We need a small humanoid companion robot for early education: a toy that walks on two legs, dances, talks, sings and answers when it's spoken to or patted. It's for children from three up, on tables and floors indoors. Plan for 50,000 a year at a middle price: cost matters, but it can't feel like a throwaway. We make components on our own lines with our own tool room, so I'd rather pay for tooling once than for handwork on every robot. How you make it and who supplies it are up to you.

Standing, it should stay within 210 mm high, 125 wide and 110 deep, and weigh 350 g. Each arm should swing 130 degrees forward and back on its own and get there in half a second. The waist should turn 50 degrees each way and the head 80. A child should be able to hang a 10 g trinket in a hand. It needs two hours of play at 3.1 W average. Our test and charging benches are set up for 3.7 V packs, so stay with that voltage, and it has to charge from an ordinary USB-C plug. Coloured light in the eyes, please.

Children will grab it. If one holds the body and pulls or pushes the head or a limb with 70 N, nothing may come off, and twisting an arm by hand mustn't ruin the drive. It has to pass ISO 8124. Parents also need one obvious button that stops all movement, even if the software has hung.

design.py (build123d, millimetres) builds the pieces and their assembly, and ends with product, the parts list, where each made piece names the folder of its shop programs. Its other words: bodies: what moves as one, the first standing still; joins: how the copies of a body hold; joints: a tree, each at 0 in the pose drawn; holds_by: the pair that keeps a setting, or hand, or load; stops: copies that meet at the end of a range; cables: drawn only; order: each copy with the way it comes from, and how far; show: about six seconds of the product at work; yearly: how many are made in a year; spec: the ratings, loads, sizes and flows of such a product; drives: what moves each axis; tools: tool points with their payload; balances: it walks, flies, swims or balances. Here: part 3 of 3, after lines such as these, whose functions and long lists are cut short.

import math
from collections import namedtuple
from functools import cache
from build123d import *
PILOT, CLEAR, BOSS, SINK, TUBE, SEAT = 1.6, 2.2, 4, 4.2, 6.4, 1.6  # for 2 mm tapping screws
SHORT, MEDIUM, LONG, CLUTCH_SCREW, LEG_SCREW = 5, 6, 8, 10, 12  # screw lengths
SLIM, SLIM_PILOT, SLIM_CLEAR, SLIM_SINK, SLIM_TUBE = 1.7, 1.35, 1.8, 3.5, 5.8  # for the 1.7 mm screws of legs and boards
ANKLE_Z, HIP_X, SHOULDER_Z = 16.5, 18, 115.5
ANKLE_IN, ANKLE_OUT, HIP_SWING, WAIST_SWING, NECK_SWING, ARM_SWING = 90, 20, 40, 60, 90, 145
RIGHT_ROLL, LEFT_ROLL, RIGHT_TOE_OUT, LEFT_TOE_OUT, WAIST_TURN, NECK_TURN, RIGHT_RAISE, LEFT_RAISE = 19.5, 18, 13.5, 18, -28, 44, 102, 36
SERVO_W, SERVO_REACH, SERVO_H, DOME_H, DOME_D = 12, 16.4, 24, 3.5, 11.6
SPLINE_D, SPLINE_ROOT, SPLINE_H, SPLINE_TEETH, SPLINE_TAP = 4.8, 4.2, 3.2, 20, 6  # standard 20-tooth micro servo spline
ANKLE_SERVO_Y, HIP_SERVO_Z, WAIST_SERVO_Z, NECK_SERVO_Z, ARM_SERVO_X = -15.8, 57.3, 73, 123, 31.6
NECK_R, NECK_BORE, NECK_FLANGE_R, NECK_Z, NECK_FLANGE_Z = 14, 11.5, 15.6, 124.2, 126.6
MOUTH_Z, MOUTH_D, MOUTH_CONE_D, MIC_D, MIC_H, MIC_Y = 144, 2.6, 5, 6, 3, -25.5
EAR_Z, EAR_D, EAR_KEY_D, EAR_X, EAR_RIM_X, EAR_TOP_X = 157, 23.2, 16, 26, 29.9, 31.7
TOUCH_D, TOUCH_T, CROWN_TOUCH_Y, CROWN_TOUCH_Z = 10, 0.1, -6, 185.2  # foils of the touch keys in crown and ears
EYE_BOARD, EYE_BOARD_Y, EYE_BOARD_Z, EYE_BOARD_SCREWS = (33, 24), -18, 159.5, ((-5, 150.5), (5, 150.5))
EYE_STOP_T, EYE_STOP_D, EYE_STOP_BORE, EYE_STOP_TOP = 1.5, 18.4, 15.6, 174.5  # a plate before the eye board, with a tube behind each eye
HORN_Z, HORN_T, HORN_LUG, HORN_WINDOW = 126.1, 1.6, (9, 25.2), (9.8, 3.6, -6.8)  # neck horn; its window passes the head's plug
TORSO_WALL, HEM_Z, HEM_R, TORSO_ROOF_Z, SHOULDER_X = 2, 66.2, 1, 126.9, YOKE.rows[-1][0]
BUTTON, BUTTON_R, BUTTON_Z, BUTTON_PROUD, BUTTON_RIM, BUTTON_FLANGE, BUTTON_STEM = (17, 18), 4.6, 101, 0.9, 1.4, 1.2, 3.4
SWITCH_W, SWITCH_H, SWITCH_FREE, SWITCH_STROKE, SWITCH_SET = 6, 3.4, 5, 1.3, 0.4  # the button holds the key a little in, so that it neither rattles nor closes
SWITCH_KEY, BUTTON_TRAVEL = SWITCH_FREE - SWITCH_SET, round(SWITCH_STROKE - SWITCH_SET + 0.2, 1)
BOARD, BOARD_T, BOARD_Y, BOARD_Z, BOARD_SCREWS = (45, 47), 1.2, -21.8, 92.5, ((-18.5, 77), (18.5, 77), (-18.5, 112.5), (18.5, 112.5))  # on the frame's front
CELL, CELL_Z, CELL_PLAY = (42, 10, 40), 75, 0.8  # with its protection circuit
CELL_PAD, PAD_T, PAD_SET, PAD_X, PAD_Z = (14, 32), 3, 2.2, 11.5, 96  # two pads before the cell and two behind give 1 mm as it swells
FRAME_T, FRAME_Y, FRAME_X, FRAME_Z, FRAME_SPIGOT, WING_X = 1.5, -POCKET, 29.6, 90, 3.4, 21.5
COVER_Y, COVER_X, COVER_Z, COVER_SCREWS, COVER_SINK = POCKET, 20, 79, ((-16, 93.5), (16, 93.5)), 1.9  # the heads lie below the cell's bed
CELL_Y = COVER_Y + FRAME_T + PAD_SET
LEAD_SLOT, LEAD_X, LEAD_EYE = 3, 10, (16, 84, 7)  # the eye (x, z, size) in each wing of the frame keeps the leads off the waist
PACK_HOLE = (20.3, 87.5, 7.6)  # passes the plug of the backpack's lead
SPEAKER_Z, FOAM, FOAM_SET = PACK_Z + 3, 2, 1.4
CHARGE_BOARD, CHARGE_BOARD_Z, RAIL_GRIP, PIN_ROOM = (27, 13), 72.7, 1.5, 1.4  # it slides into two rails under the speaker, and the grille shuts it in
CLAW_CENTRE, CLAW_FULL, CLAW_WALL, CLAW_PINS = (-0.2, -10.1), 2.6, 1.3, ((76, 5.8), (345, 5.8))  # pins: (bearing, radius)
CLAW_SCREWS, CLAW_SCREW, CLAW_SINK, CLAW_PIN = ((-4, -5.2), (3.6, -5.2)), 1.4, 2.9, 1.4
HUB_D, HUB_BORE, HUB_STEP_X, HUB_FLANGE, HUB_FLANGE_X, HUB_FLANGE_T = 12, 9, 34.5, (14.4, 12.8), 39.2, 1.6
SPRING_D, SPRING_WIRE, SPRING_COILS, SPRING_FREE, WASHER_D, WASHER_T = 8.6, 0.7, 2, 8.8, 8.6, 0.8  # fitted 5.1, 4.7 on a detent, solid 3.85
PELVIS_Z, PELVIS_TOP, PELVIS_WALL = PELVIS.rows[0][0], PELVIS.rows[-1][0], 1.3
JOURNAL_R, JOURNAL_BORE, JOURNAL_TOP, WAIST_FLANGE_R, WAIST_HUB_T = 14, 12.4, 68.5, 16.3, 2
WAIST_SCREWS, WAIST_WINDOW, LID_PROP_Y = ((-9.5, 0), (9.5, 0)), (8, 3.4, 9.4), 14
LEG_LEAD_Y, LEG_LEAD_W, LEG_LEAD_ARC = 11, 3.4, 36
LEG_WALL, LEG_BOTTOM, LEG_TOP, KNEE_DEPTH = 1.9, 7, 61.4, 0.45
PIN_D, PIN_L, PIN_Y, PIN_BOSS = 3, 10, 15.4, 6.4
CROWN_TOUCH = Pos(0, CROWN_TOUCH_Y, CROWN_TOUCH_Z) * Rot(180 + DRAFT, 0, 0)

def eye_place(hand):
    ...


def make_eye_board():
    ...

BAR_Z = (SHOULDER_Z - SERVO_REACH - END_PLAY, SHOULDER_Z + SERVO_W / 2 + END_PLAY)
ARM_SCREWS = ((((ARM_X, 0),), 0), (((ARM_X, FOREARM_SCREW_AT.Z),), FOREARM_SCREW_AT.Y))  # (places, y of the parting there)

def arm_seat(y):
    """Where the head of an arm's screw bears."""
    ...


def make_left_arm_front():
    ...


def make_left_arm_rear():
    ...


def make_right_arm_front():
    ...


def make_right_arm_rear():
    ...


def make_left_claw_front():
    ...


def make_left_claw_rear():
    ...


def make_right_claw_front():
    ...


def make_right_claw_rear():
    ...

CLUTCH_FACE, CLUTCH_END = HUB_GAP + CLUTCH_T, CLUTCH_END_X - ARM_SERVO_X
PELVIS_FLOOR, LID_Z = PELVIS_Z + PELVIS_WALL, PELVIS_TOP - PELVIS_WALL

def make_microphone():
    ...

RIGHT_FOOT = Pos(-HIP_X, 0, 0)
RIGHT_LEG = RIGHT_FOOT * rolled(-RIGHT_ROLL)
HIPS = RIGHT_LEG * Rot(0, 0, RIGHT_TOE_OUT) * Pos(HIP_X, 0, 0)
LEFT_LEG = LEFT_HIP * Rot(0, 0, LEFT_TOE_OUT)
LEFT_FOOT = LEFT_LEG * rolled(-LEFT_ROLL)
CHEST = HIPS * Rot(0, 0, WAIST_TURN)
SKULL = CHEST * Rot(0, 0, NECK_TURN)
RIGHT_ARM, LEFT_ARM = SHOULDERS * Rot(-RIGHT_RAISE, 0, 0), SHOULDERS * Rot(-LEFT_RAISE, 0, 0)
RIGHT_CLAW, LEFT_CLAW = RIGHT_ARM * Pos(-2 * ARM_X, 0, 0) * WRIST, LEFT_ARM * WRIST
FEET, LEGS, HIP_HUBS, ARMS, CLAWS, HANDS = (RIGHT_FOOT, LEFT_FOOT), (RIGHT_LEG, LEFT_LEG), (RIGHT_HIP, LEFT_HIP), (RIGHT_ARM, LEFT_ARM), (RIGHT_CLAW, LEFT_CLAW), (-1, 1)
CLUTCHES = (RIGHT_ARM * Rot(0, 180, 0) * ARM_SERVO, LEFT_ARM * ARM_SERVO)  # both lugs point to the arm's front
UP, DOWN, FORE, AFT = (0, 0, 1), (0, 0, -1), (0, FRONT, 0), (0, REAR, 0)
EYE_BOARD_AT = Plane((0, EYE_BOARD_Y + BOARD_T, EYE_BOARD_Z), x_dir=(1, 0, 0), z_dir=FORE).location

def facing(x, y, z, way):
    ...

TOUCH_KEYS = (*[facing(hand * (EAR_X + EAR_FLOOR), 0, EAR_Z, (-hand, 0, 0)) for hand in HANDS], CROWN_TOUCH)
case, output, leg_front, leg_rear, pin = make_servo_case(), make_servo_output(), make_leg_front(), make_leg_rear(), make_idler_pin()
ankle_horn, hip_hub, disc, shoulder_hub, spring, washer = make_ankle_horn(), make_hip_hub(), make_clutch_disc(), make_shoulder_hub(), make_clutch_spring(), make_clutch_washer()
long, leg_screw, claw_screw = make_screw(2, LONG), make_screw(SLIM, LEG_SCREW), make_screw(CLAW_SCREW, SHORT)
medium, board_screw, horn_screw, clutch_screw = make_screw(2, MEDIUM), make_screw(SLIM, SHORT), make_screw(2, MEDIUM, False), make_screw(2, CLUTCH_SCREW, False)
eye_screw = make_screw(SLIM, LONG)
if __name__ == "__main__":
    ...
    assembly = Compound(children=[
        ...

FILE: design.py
        SKULL * facing(0, EYE_BOARD_Y, EYE_STOP_TOP, AFT) * eye_screw,  # Eye stop screw-1
        SKULL * EYE_BOARD_AT * make_eye_board(),  # Eye board-1
        *[SKULL * facing(x, EYE_BOARD_Y + BOARD_T, z, AFT) * eye_screw for x, z in EYE_BOARD_SCREWS],  # Eye board screw
        SKULL * facing(0, MIC_Y, MOUTH_Z, AFT) * make_microphone(),  # Microphone-1
        *[clutch * output for clutch in CLUTCHES],  # Shoulder servo output
        *[clutch * disc for clutch in CLUTCHES],  # Clutch disc
        *[clutch * shoulder_hub for clutch in CLUTCHES],  # Shoulder hub
        *[clutch * Pos(0, 0, HUB_STEP_X - ARM_SERVO_X) * spring for clutch in CLUTCHES],  # Clutch spring
        *[clutch * Pos(0, 0, CLUTCH_END) * washer for clutch in CLUTCHES],  # Clutch washer
        *[clutch * Pos(0, 0, CLUTCH_END + WASHER_T) * clutch_screw for clutch in CLUTCHES],  # Clutch screw
        RIGHT_ARM * make_right_arm_front(),  # Right arm front-1
        RIGHT_ARM * make_right_arm_rear(),  # Right arm rear-1
        LEFT_ARM * make_left_arm_front(),  # Left arm front-1
        LEFT_ARM * make_left_arm_rear(),  # Left arm rear-1
        *[arm * facing(hand * x, arm_seat(y), z, AFT) * long for arm, hand in zip(ARMS, HANDS) for places, y in ARM_SCREWS for x, z in places],  # Arm screw
        RIGHT_CLAW * make_right_claw_front(),  # Right claw front-1
        RIGHT_CLAW * make_right_claw_rear(),  # Right claw rear-1
        LEFT_CLAW * make_left_claw_front(),  # Left claw front-1
        LEFT_CLAW * make_left_claw_rear(),  # Left claw rear-1
        *[claw * facing(hand * x, SEAT, z, AFT) * claw_screw for claw, hand in zip(CLAWS, HANDS) for x, z in CLAW_SCREWS],  # Claw screw
    ])


# ======================================================================== the product
LINKS = {"right foot": RIGHT_FOOT, "right leg": RIGHT_LEG, "pelvis": HIPS, "left leg": LEFT_LEG, "left foot": LEFT_FOOT, "torso": CHEST, "head": SKULL, "right arm": RIGHT_ARM, "left arm": LEFT_ARM}
SIDES = (("right", 1), ("left", 2))
WHITE, GREY = "#ecebe6 plastic", "#74787d plastic"

# Servos at the cell's 3.7 V: mass, gears, stall torque and current, travel, clutch. They are rated at half of their stall torque
# The clutch in a servo lies ahead of its potentiometer and slips at 0.16 N m, so a forced joint keeps its teeth and its zero. Each servo switches its motor off after 5 s of stall.
Servo = namedtuple("Servo", "grams gears stall amps travel clutch", defaults=(False,))
PLAIN, WIDE = Servo(9, "acetal", 0.12, 0.42, 180, True), Servo(9, "acetal", 0.12, 0.42, 300)
STRONG = Servo(13, "steel", 0.28, 0.55, 180)  # geared slow, to spare the cell; the whole weight on a sole's outer edge asks 0.125 N m, half of its stall torque at 3.3 V
SERVOS = {"Ankle": STRONG, "Hip": PLAIN, "Waist": PLAIN, "Neck": WIDE._replace(clutch=True), "Shoulder": WIDE}
CLUTCH_SLIP = 0.05  # N m


def spot(link, point):
    return [round(v, 3) for v in (link * Pos(*point)).position]


def way(link, direction):
    return [round(v, 5) for v in (link * Pos(*direction)).position - link.position]


def copies(name, count, set_number=1):
    return [f"{name}-{(set_number - 1) * count + k + 1}" for k in range(count)]


def put(what, link=None, direction=AFT, travel=30):
    step = {"put": [what] if isinstance(what, str) else what}
    return step | {"from": way(link, direction), "travel": travel} if link else step


def made(name, finish, material="ABS"):
    return {name: {"folder": name.lower().replace(" ", "_"), "material": material, "finish": finish}}


def servo(joint):
    grams, gears, stall, amps, travel, clutch = SERVOS[joint]
    fitted = "overload clutch, " * clutch + "stall cut-out, potentiometer and three-wire lead"
    unit = {"bought": f"micro servo {grams} g without tabs, {gears} gears, 3.7 V {stall} N m {amps} A, {travel} degrees, with {fitted}"}
    tapped = {"male": False, "d": 2, "pitch": 0.4, "from": [0, 0, SPLINE_H], "to": [0, 0, SPLINE_H - SPLINE_TAP]}
    output = {"material": "steel", "finish": "steel"} if gears == "steel" else {"material": "acetal (POM)", "finish": "white plastic"}
    return {f"{joint} servo": unit | {"material": "ABS", "finish": "#24262b plastic", "grams": grams - 0.5}, f"{joint} servo output": unit | output | {"grams": 0.5, "threads": [tapped]}}


def servo_copies(joint, n=1):
    return [f"{joint} servo-{n}", f"{joint} servo output-{n}"]


def hinge(name, on, moves, at, axis, reach, now):
    return {"name": name, "type": "hinge", "on": on, "moves": moves, "at": spot(LINKS[on], at), "axis": way(LINKS[on], axis), "range": [end - now for end in reach]}


def drive(name, joint, n, speed):
    rated, peak = (0.8 * CLUTCH_SLIP, CLUTCH_SLIP) if joint == "Shoulder" else (SERVOS[joint].stall / 2, SERVOS[joint].stall)
    return {"joint": name, "by": servo_copies(joint, n), "rated": round(rated, 2), "peak": peak, "speed": speed}


def leg_steps(side, n):
    leg, foot, hand, title = LEGS[n - 1], FEET[n - 1], HANDS[n - 1], side.title()
    lifted = Vector(way(leg, UP)) * 22
    return {"group": f"{side} leg", "steps": [
        put(f"Leg front-{n}"), put(servo_copies("Ankle", n), leg, AFT, 40),
        {"group": f"{side} hip drive", "steps": [put(servo_copies("Hip", n)), put(f"Hip hub-{n}", leg, UP, 10), put(f"Hip hub screw-{n}", leg, UP, 10)]}, put(f"@{side} hip drive", leg),
        put(f"Leg rear-{n}", leg), put(copies("Leg screw", 4, n), leg), put(f"Idler pin-{n}", leg, AFT, 12), put(f"Ankle horn-{n}", leg, FORE, 12), put(f"Ankle horn screw-{n}", leg, FORE, 15),
        {"put": [f"{title} foot-1"], "path": [list(lifted), [50 * v for v in way(foot, (hand, 0, 0))]]},
        put(f"{title} ankle bracket-1", foot, DOWN), put(f"{title} sole-1", foot, DOWN, 10), put(copies("Sole screw", 4, n), foot, DOWN, 15)]}


def shoulder_steps(side, n):
    stack = [f"{name}-{n}" for name in ("Clutch disc", "Shoulder hub", "Clutch spring", "Clutch washer", "Clutch screw")]
    return [{"group": f"{side} shoulder drive", "steps": [put(servo_copies("Shoulder", n)), *[put(name, CLUTCHES[n - 1], UP, 15) for name in stack]]}, put(f"@{side} shoulder drive", CHEST)]


def arm_steps(side, n):
    arm, claw, title = ARMS[n - 1], CLAWS[n - 1], side.title()
    return [put(f"{title} arm front-1", arm, FORE, 15),
            {"group": f"{side} claw", "steps": [put(f"{title} claw front-1"), put(f"{title} claw rear-1", claw, AFT, 10), put(copies("Claw screw", 2, n), claw, AFT, 15)]},
            put(f"@{side} claw", claw, AFT, 20), put(f"{title} arm rear-1", arm, AFT, 12), put(copies("Arm screw", 2, n), arm, AFT, 18)]


def lead(d, colours, *stretches):
    """A bundle of cores, one of each colour, through (link, points on it) stretches."""
    points = [(link, Vector(spot(LINKS[link], point))) for link, *run in stretches for point in run]
    cores, aside, spread = [{"d": d, "finish": f"{colour} rubber", "through": []} for colour in colours], Vector(1, 1, 1), d / 2 / math.sin(math.pi / len(colours)) if colours[1:] else 0
    for k, (link, point) in enumerate(points):
        heading = (points[min(k + 1, len(points) - 1)][1] - points[max(k - 1, 0)][1]).normalized()
        aside = (aside - heading * aside.dot(heading)).normalized()
        for n, core in enumerate(cores):
            at = point + aside.rotate(Axis((0, 0, 0), heading), 360 * n / len(cores)) * spread
            core["through"].append([link, [round(v, 2) for v in at], [round(v, 3) for v in heading]])
    return cores


# Sockets on the front of the main board, as (x, z); the cell's lies on its back, with its mouth at the right edge
SOCKET_X, SOCKET_H, PLUG_H = 16, 4.2, 6.9  # the heights at which a lead enters, and over which it turns
SERVO_SOCKETS, SOCKET_Z, SOCKET_PITCH = (("right ankle", "right hip", "neck", "right shoulder"), ("left ankle", "left hip", "waist", "left shoulder")), 82, 4.5
SOCKETS = {name: (hand * SOCKET_X, SOCKET_Z + k * SOCKET_PITCH) for column, hand in zip(SERVO_SOCKETS, HANDS) for k, name in enumerate(column)}
SOCKETS |= {"backpack": (SOCKET_X, 100.3), "head": (13.5, 105.3), "cell": (-BOARD[0] / 2, 103)}
HEAD_SOCKET_Z, MIC_SOCKET_Z, TOUCH_SOCKET = EYE_BOARD_Z + 8, EYE_BOARD_Z - 3.5, (0, EYE_BOARD_Z + 2.3)  # on the back of the eye board
PACK_SOCKET, SPEAKER_SOCKET = (7, 37), (-7, 37)  # (x, y) on the charge board
BEHIND_COVER, UNDER_CELL, LEAD_D, CELL_LEAD_D = CELL_Y - PAD_SET / 2, CELL_Z - 2.4, 0.6, 0.9
PAIR, CELL_LEAD = ("red", "black"), ("red", "black", "white", "black", "red")
HEAD_LEAD, PACK_LEAD = ("red", "black", "green", "yellow", "white", "blue"), ("red", "black", "white", "blue")
PULSE_CORES = dict(zip(SOCKETS, ("orange", "yellow", "green", "blue", "white", "grey", "brown", "purple")))  # a colour for each servo's lead


def plug(name):
    """From behind the main board round its edge, under the chest's boss, and into a socket from the front."""
    x, z = SOCKETS[name]
    hand, edge, low = math.copysign(1, x), BOARD[0] / 2, min(z, FRAME_Z - 1)
    return ((hand * (edge - 0.5), BOARD_Y + 6, low), (hand * (edge + 1.6), BOARD_Y + 0.5, low), (hand * (edge - 0.5), BOARD_Y - 3.6, (2 * low + z) / 3),
            (x + hand * 2.2, BOARD_Y - PLUG_H, z), (x, BOARD_Y - SOCKET_H, z))


def eye(hand, across_by, up_by):
    """Forward through the eye in the frame's wing."""
    return [(hand * (LEAD_EYE[0] + across_by), y, LEAD_EYE[1] + up_by) for y in (FRAME_Y + 2, FRAME_Y - FRAME_T - 2)]


def servo_lead(name, *stretches):
    return lead(LEAD_D, (*PAIR, PULSE_CORES[name]), *stretches, ("torso", *plug(name)))


def leg_lead(side, hand, joint, start, lane):
    """Up the channel behind the servos, through the waist's bore, under the cell and through the frame's eye, with a loop for the hip and one for the waist. lane: -1 or 1."""
    x = 0.8 * lane * hand
    return servo_lead(f"{side} {joint}",
                      (f"{side} leg", (x, *start), (x, LEG_LEAD_Y + 0.5, start[1] + 5), (x, LEG_LEAD_Y + 1.5, 48), (x, LEG_LEAD_Y, LEG_TOP - 2.5), (x - hand * 0.4, LEG_LEAD_Y, PELVIS_Z + 0.4)),
                      ("pelvis", *[(hand * u, v, LID_Z - 0.85) for u, v in ((17 + 0.7 * lane, 14.5), (14.5, 17.6 + 0.7 * lane), (9.5 - 0.7 * lane, 16), (6.5 - 0.7 * lane, 10.5))],
                       (hand * (1.9 + 0.9 * lane), WAIST_WINDOW[2], JOURNAL_TOP - 0.5), (hand * (1.9 + 0.9 * lane), WAIST_WINDOW[2], JOURNAL_TOP + 2.2)),
                      ("torso", (hand * 7 - 2, 11 - 0.7 * lane, UNDER_CELL), (hand * 15, 10.5 - 0.7 * lane, UNDER_CELL + 0.4), (hand * (20 + lane), 5, 75.5), (hand * (18.5 + lane), 0, 80.5),
                       *eye(hand, lane, -1.8)))


def shoulder_lead(side, hand):
    """Over the frame's plate, and down behind the board."""
    x = hand * (LEAD_X - 0.6)
    return servo_lead(f"{side} shoulder", ("torso", (x, 0, SHOULDER_Z + SERVO_W / 2), (x, -2.5, BAR_Z[1] + 0.9), (x, FRAME_Y - FRAME_T - 1, BAR_Z[1] + 0.5), (hand * 10.5, -11.5, 116),
                                           (hand * 13, -11.5, 100), (hand * 18, -13, FRAME_Z)))


def well_lead(name, hand, z):
    """Through the cover's window, down between the cell's pads, and forward under the cover."""
    return servo_lead(name, ("torso", (hand * 1.5, SERVO_W / 2, z), (hand * 2, BEHIND_COVER, z - 2.5), (hand * 2.5, BEHIND_COVER, COVER_Z + 3), (hand * 6, BEHIND_COVER, COVER_Z - 1.5),
                             (hand * 10.5, 6.5, COVER_Z - 2), (hand * 12.5, 1, COVER_Z + 2), *eye(hand, -1.8, 0)))


def pack_plug(socket):
    x, y = socket
    return [(x, y, CHARGE_BOARD_Z + BOARD_T + height) for height in (PLUG_H, SOCKET_H)]


def touch_lead(lane, key, *run):
    """From a foil to the eye board."""
    x, z = TOUCH_SOCKET
    ends = [tuple((key * Pos(0, 0, height)).position) for height in (TOUCH_T, 3)]
    return lead(LEAD_D, ("white",), ("head", *ends, *run, *[(x + 1.25 * lane, EYE_BOARD_Y + BOARD_T + height, z) for height in (PLUG_H + 1, 0)]))


# Angles from the robot standing straight; an ankle's is positive inward
POSE = {"right ankle": -RIGHT_ROLL, "left ankle": -LEFT_ROLL, "right hip": RIGHT_TOE_OUT, "left hip": LEFT_TOE_OUT, "waist": WAIST_TURN, "neck": NECK_TURN,
        "right shoulder": RIGHT_RAISE, "left shoulder": LEFT_RAISE}
FEET_PARALLEL = {"after": {"right hip": -RIGHT_TOE_OUT, "left hip": -LEFT_TOE_OUT}}
ON_EDGE = (-14, 29.5, 0, 0)
DANCE = ((*ON_EDGE, 0, 0, 60, 60), (0, 0, 0, 0, 0, 0, 0, 0), (0, 0, 25, -25, 40, -65, -40, 140), (0, 0, -25, 25, -45, 65, 140, -40), (0, 0, 0, 0, 0, 0, 135, 135),
         (*ON_EDGE, 15, -45, 135, 135), (-RIGHT_ROLL, 0, -25, 25, 30, 0, 30, 100), tuple(POSE.values()))

product = {
    "name": "R8 early-education robot",
    "yearly": 50000,
    "pieces": {
        **{name: piece for part in ("Face shell", "Rear head shell", "Front torso shell", "Rear torso shell", "Grille", "Leg front", "Leg rear", "Left foot", "Right foot", "Left ankle bracket",
                                    "Right ankle bracket", "Left arm front", "Left arm rear", "Right arm front", "Right arm rear") for name, piece in made(part, WHITE).items()},
        **{name: piece for part in ("Ear disc", "Chest ring", "Chest button", "Backpack", "Pelvis", "Pelvis lid", "Left sole", "Right sole", "Left claw front", "Left claw rear", "Right claw front",
                                    "Right claw rear") for name, piece in made(part, GREY).items()},
        **{name: piece for part in ("Ankle horn", "Hip hub", "Waist hub", "Neck horn", "Clutch disc", "Shoulder hub") for name, piece in made(part, "#dcd8c8 plastic", "acetal (POM)").items()},
        **made("Drive frame", "#3a3c40 plastic"), **made("Frame cover", "#3a3c40 plastic"), **made("Eye stop", WHITE),
        **made("Eye ring", "#4fd6cb plastic", "PC"), **made("Eye lens", "#07161a plastic", "PC"),
        **made("Cell pad", "black rubber", "foam"), **made("Speaker gasket", "black rubber", "foam"),
        **made("Touch foil", "copper", "copper"), **made("Clutch spring", "steel", "spring steel"), **made("Clutch washer", "steel", "stainless steel 304"),
        **made("Main board", "green plastic", "FR4"), **made("Eye board", "green plastic", "FR4"), **made("Charge board", "green plastic", "FR4"),
        **{name: piece for joint in SERVOS for name, piece in servo(joint).items()},
        "Cell": {"bought": "lithium polymer cell 104040, 3.7 V 1700 mAh, with protection circuit, thermistor and plug", "finish": "aluminium", "material": "aluminium", "grams": 32},
        "Speaker": {"bought": "loudspeaker 36 mm, 4 ohm 3 W", "finish": "black plastic", "material": "steel", "grams": 14},
        "Microphone": {"bought": "electret microphone 6 mm, with leads", "finish": "black plastic", "material": "aluminium", "grams": 0.4},
        **{name: {"bought": f"soft tactile switch {SWITCH_W} x {SWITCH_W} x {SWITCH_FREE}, travel {SWITCH_STROKE}, 12 V 50 mA", "finish": "black plastic" if material == "PA6" else "grey rubber", "material": material, "grams": grams}
           for name, material, grams in (("Chest switch", "PA6", 0.2), ("Chest switch key", "silicone", 0.05))},
        "Idler pin": {"bought": f"grooved pin {PIN_D} x {PIN_L}, ISO 8745", "finish": "steel", "material": "steel", "grams": 0.55},
        **{f"{name} screw": {"bought": f"TAPPING 2x{LONG}"} for name in ("Sole", "Cover", "Torso", "Backpack", "Head", "Arm")},
        "Main board screw": {"bought": f"TAPPING {SLIM}x{SHORT}"},
        **{f"{name} screw": {"bought": f"TAPPING {SLIM}x{LONG}"} for name in ("Eye board", "Eye stop")},
        **{f"{name} screw": {"bought": f"TAPPING 2x{MEDIUM}"} for name in ("Pelvis", "Waist")},
        "Leg screw": {"bought": f"TAPPING {SLIM}x{LEG_SCREW}"}, "Claw screw": {"bought": f"TAPPING {CLAW_SCREW}x{SHORT}"},
        # The screws in the servos' outputs are bought with a nylon locking patch
        **{f"{name} screw": {"bought": f"ISO7045 M2x{MEDIUM}"} for name in ("Ankle horn", "Hip hub", "Waist hub", "Neck horn")},
        "Clutch screw": {"bought": f"ISO7045 M2x{CLUTCH_SCREW}"},
    },
    "bodies": {
        **{f"{side} foot": [f"{side.title()} foot-1", f"{side.title()} ankle bracket-1", f"{side.title()} sole-1", *copies("Sole screw", 4, n), f"Ankle horn-{n}", f"Ankle horn screw-{n}",
                            f"Ankle servo output-{n}"] for side, n in SIDES},
        **{f"{side} leg": [f"Leg front-{n}", f"Leg rear-{n}", *copies("Leg screw", 4, n), f"Idler pin-{n}", f"Ankle servo-{n}", f"Hip servo-{n}"] for side, n in SIDES},
        "pelvis": ["Pelvis-1", "Pelvis lid-1", *copies("Pelvis screw", 8), *copies("Hip hub", 2), *copies("Hip hub screw", 2), *copies("Hip servo output", 2), "Waist hub-1", "Waist hub screw-1",
                   *copies("Waist screw", 2), "Waist servo output-1"],
        "torso": ["Front torso shell-1", "Rear torso shell-1", *copies("Torso screw", 4), "Chest ring-1", "Drive frame-1", "Frame cover-1", *copies("Cover screw", 2), "Waist servo-1", "Neck servo-1",
                  *copies("Shoulder servo", 2), "Main board-1", *copies("Main board screw", 4), "Chest switch-1", "Cell-1", *copies("Cell pad", 4), "Backpack-1", "Charge board-1", "Speaker-1",
                  "Speaker gasket-1", "Grille-1", *copies("Backpack screw", 4)],
        "button": ["Chest button-1", "Chest switch key-1"],
        "head": ["Face shell-1", "Rear head shell-1", *copies("Head screw", 4), *copies("Eye ring", 2), *copies("Eye lens", 2), *copies("Ear disc", 2), "Eye stop-1", "Eye stop screw-1", "Eye board-1", *copies("Eye board screw", 2),
                 *copies("Touch foil", 3), "Microphone-1", "Neck horn-1", "Neck horn screw-1", "Neck servo output-1"],
        # An arm turns with its servo's output until it is forced; then its hub clicks over the disc's detents
        **{f"{side} arm": [*[f"{side.title()} {part}-1" for part in ("arm front", "arm rear", "claw front", "claw rear")], *copies("Arm screw", 2, n), *copies("Claw screw", 2, n),
                           *[f"{part}-{n}" for part in ("Shoulder servo output", "Clutch disc", "Shoulder hub", "Clutch spring", "Clutch washer", "Clutch screw")]] for side, n in SIDES},
    },
    "joins": [["Chest ring-1", "Front torso shell-1", "glue"], ["Microphone-1", "Face shell-1", "glue"], ["Chest switch-1", "Main board-1", "solder"],
              *[[pad, "Cell-1", "glue"] for pad in copies("Cell pad", 4)], *[[pad, "Frame cover-1", "glue"] for pad in copies("Cell pad", 2)],
              *[[foil, under, "glue"] for foil, under in zip(copies("Touch foil", 3), (*copies("Ear disc", 2), "Face shell-1"))],
              *[join for n in (1, 2) for join in ([f"Eye ring-{n}", "Face shell-1", "glue"], [f"Eye lens-{n}", f"Eye ring-{n}", "glue"], [f"Idler pin-{n}", f"Leg rear-{n}", "press"])]],
    "joints": [
        # An ankle rolls its full way inward as the free one, with the feet parallel; over a stance foot the body leans 20 degrees at most
        # The hips run their full way together; turned alone, a hip brings the feet together. Lugs stop hips, waist, neck and shoulders past these ranges
        hinge("right ankle", "right foot", "right leg", (0, 0, ANKLE_Z), AFT, (-ANKLE_OUT, ANKLE_IN), POSE["right ankle"]) | FEET_PARALLEL,
        hinge("right hip", "right leg", "pelvis", (0, 0, LEG_TOP), UP, (-HIP_SWING, HIP_SWING), POSE["right hip"]),
        hinge("left hip", "pelvis", "left leg", (HIP_X, 0, LEG_TOP), UP, (-HIP_SWING, HIP_SWING), POSE["left hip"]),
        hinge("left ankle", "left leg", "left foot", (0, 0, ANKLE_Z), AFT, (-ANKLE_OUT, ANKLE_IN), POSE["left ankle"]) | FEET_PARALLEL,
        hinge("waist", "pelvis", "torso", (0, 0, HEM_Z + 1), UP, (-WAIST_SWING, WAIST_SWING), POSE["waist"]),
        hinge("neck", "torso", "head", (0, 0, TORSO_ROOF_Z + 1), UP, (-NECK_SWING, NECK_SWING), POSE["neck"]),
        *[hinge(f"{side} shoulder", "torso", f"{side} arm", (hand * (SHOULDER_X - 1), 0, SHOULDER_Z), (-1, 0, 0), (-ARM_SWING, ARM_SWING), POSE[f"{side} shoulder"]) for (side, n), hand in zip(SIDES, HANDS)],
        {"name": "chest button", "type": "slide", "on": "torso", "moves": "button", "at": spot(CHEST, (0, BOARD_Y - SWITCH_KEY, BUTTON_Z)), "axis": way(CHEST, AFT), "range": [0, BUTTON_TRAVEL],
         "holds_by": ["Chest switch-1", "Chest switch key-1"]},
    ],
    "stops": [{"joint": "chest button", "at": 0, "between": ["Chest button-1", "Front torso shell-1"]}, {"joint": "chest button", "at": BUTTON_TRAVEL, "between": ["Chest button-1", "Main board-1"]}],
    "drives": [*[drive(f"{side} {joint.lower()}", joint, n, speed) for joint, speed in (("Ankle", 200), ("Hip", 400), ("Shoulder", 400)) for side, n in SIDES],
               drive("waist", "Waist", 1, 300), drive("neck", "Neck", 1, 300)],
    "tools": [{"on": f"{side.title()} claw front-1", "at": spot(CLAWS[n - 1], (HANDS[n - 1] * CLAW_CENTRE[0], 0, CLAW_CENTRE[1])), "payload_kg": 0.01} for side, n in SIDES],
    "balances": True,
    # Rails:
    #   VBUS   5 V, 1 A from the USB-C socket on the charge board, by lead "backpack" to the charger U2 and the regulator U3; the controller U1 sees it, and does not dance on the cable
    #   VBAT   3.7 V from the cell (lead "cell", with its thermistor), through the 1.5 A fuse F2: on/off controller U5, converter U8, amplifier U4; 20 uA in all when off
    #   +3V3   0.6 A from the regulator U3, which the step-up converter U8 feeds with 3.7 V until the cell's protection opens; U5 switches both: U1, stop latch U6, current monitor U7, eye board
    #   +2V8   2 mA from the regulator on the eye board: microphone and its amplifier
    #   VSERVO 3.7 V, 3.6 A with all eight servos stalled, from the cell through the 4 A fuse F1, the switch Q1 and a shunt, by which U1 finds a stall and opens Q1
    # Each servo has its driver and potentiometer inside, and takes VSERVO, ground and a pulse output of U1 by its own lead and socket.
    # The speaker hangs on U4, by lead "backpack" and the charge board. Lead "head" takes +3V3, ground and the I2C bus of eye lights and touch keys
    # to the eye board, and brings the microphone back with a return of its own.
    # The chest switch is the power and stop button, and needs no program: a press clears U6, which keeps Q1 open until U1 starts the drives anew; after 5 s U5 switches off.
    "cables": [
        *[core for (side, n), hand in zip(SIDES, HANDS) for joint, start, lane in (("ankle", (ANKLE_SERVO_Y + SERVO_H, ANKLE_Z - 4), -1), ("hip", (SERVO_W / 2, HIP_SERVO_Z - SERVO_H + 2), 1))
          for core in leg_lead(side, hand, joint, start, lane)],
        *shoulder_lead("right", -1), *shoulder_lead("left", 1),
        *well_lead("neck", -1, NECK_SERVO_Z - SERVO_H + 1.5), *well_lead("waist", 1, WAIST_SERVO_Z + SERVO_H - 0.5),
        *lead(LEAD_D, HEAD_LEAD, ("head", (0, EYE_BOARD_Y + BOARD_T, HEAD_SOCKET_Z), (0, -9, HEAD_SOCKET_Z + 0.5), (9, 2, 166), (12, 8, 154), (6, 2, 142), (0, HORN_WINDOW[2], 134),
                                  (0, HORN_WINDOW[2], HORN_Z + 0.6)),  # with a loop for the neck
              ("torso", (5.5, -8, NECK_Z - 1.2), (7, -14, NECK_Z - 1.4), (8.8, -20.5, 120.6), (10.5, -25, 115), (12.5, -27.6, 109.5),
               *[(SOCKETS["head"][0], BOARD_Y - height, SOCKETS["head"][1] + up) for height, up in ((PLUG_H, 1.5), (SOCKET_H, 0))])),
        *lead(LEAD_D, PAIR, ("head", (0, MIC_Y + MIC_H, MOUTH_Z), (0, EYE_BOARD_Y + 1, MOUTH_Z + 1), (0, EYE_BOARD_Y + 8, MOUTH_Z + 7), (0, EYE_BOARD_Y + 7, MIC_SOCKET_Z),
                             (0, EYE_BOARD_Y + BOARD_T, MIC_SOCKET_Z))),
        *[core for hand, key in zip(HANDS, TOUCH_KEYS) for core in touch_lead(hand, key, (hand * 14, -5, EAR_Z + 2))], *touch_lead(0, CROWN_TOUCH, (-4, -5, 174), (-3, -5, 165)),
        *lead(CELL_LEAD_D, CELL_LEAD, ("torso", (-CELL[0] / 2, 14, 84), (-24.5, 12, 84), (-24, 4, 84.5), *eye(-1, 1, 1.2), (-19.5, -11.5, 92), (-23, -11.5, 99), (-27.5, -14, 102.5),
                                       *[(SOCKETS["cell"][0] - out, BOARD_Y + BOARD_T + 2.6, SOCKETS["cell"][1]) for out in (4, 0)])),
        # Both leads in the backpack have a loop, so that they are plugged with the charge board held outside
        *lead(LEAD_D, PACK_LEAD, ("torso", *pack_plug(PACK_SOCKET)[::-1], (11, 38, 85), (16, 38.5, 92), (15, 38, 101), (19, 35, 99), (22, 37, 93), (PACK_HOLE[0], 33, PACK_HOLE[1]),
                                  (PACK_HOLE[0] + 1, 24, PACK_HOLE[1]), (24, 19.5, 86), (24, 4, 85), *eye(1, 1, 1.4), *plug("backpack"))),
        *lead(LEAD_D, PAIR, ("torso", (-10, 37.5, SPEAKER_Z + 2), (-15, 37, 102), (-20, 37, 99), (-21, 37, 91), (-14, 37, 87), (-9, 37, 84), *pack_plug(SPEAKER_SOCKET))),
    ],
    # Besides these steps, each servo is driven to its zero before its hub goes on, and journals are greased
    "order": [
        put("Pelvis-1"),
        *[step for side, n in SIDES for step in (leg_steps(side, n), put(f"@{side} leg", HIPS, DOWN, 10), put(copies("Pelvis screw", 4, n), HIPS, UP, 10))],
        put("Pelvis lid-1", HIPS, UP, 10),
        {"group": "waist drive", "steps": [put(servo_copies("Waist")), put("Waist hub-1", HIPS, DOWN, 10), put("Waist hub screw-1", HIPS, DOWN, 10)]},
        put("@waist drive", HIPS, UP, 10), put(copies("Waist screw", 2), HIPS, UP, 35),
        put("Drive frame-1", CHEST, FORE),
        {"group": "neck drive", "steps": [put(servo_copies("Neck")), put("Neck horn-1", CHEST, UP, 10), put("Neck horn screw-1", CHEST, UP, 10)]}, put("@neck drive", CHEST),
        *[step for side, n in SIDES for step in shoulder_steps(side, n)],
        put("Frame cover-1", CHEST), put(copies("Cover screw", 2), CHEST),
        # The main board's sockets lie open until the chest goes on: the eight servos are plugged now, and head, cell and backpack lead as they come
        {"group": "main board", "steps": [put("Main board-1"), put(["Chest switch-1", "Chest switch key-1"], CHEST, FORE, 10)]},
        put("@main board", CHEST, FORE), put(copies("Main board screw", 4), CHEST, FORE),
        {"group": "face", "steps": [put("Face shell-1"), put(copies("Eye ring", 2), SKULL, AFT, 40), *[put(f"Eye lens-{n}", SKULL * eye_place(HANDS[n - 1]), DOWN, 20) for side, n in SIDES],
                                    put("Microphone-1", SKULL, AFT, 40), put("Eye stop-1", SKULL, AFT, 40), put("Eye stop screw-1", SKULL, AFT, 40), put("Eye board-1", SKULL, AFT, 40), put(copies("Eye board screw", 2), SKULL)]},
        put("@face", SKULL, FORE), put(copies("Ear disc", 2), SKULL),
        *[{"put": [foil], "path": [[6 * v for v in way(SKULL * key, UP)], [30 * v for v in way(SKULL, AFT)]]} for foil, key in zip(copies("Touch foil", 3), TOUCH_KEYS)],
        put("Rear head shell-1", SKULL), put(copies("Head screw", 4), SKULL, AFT, 40),
        {"group": "cell", "steps": [put("Cell-1"), put(copies("Cell pad", 2), CHEST, FORE, 10), put(copies("Cell pad", 2, 2), CHEST, AFT, 10)]}, put("@cell", CHEST),
        put("Rear torso shell-1", CHEST, AFT, 40),  # the backpack's lead is drawn through its hole, and the free end waits outside
        {"group": "chest", "steps": [put("Front torso shell-1"), put("Chest ring-1", CHEST, FORE, 10), put("Chest button-1", CHEST, AFT, 45)]},
        put("@chest", CHEST, FORE), put(copies("Torso screw", 4), CHEST, AFT, 45),
        # That end and the speaker's lead are plugged into the charge board before it slides in
        put("Backpack-1", CHEST), put("Charge board-1", CHEST), put("Speaker-1", CHEST), put("Speaker gasket-1", CHEST), put("Grille-1", CHEST), put(copies("Backpack screw", 4), CHEST),
        *[step for side, n in SIDES for step in arm_steps(side, n)],
    ],
    "show": [{"light": True, "seconds": 0.4}, *[{"move": {joint: angle - POSE[joint] for joint, angle in zip(POSE, step)}, "seconds": 0.75} for step in DANCE]],
    "spec": {"grams": 350, "volts": 3.7, "watts": 3.1, "run_hours": 2},
}
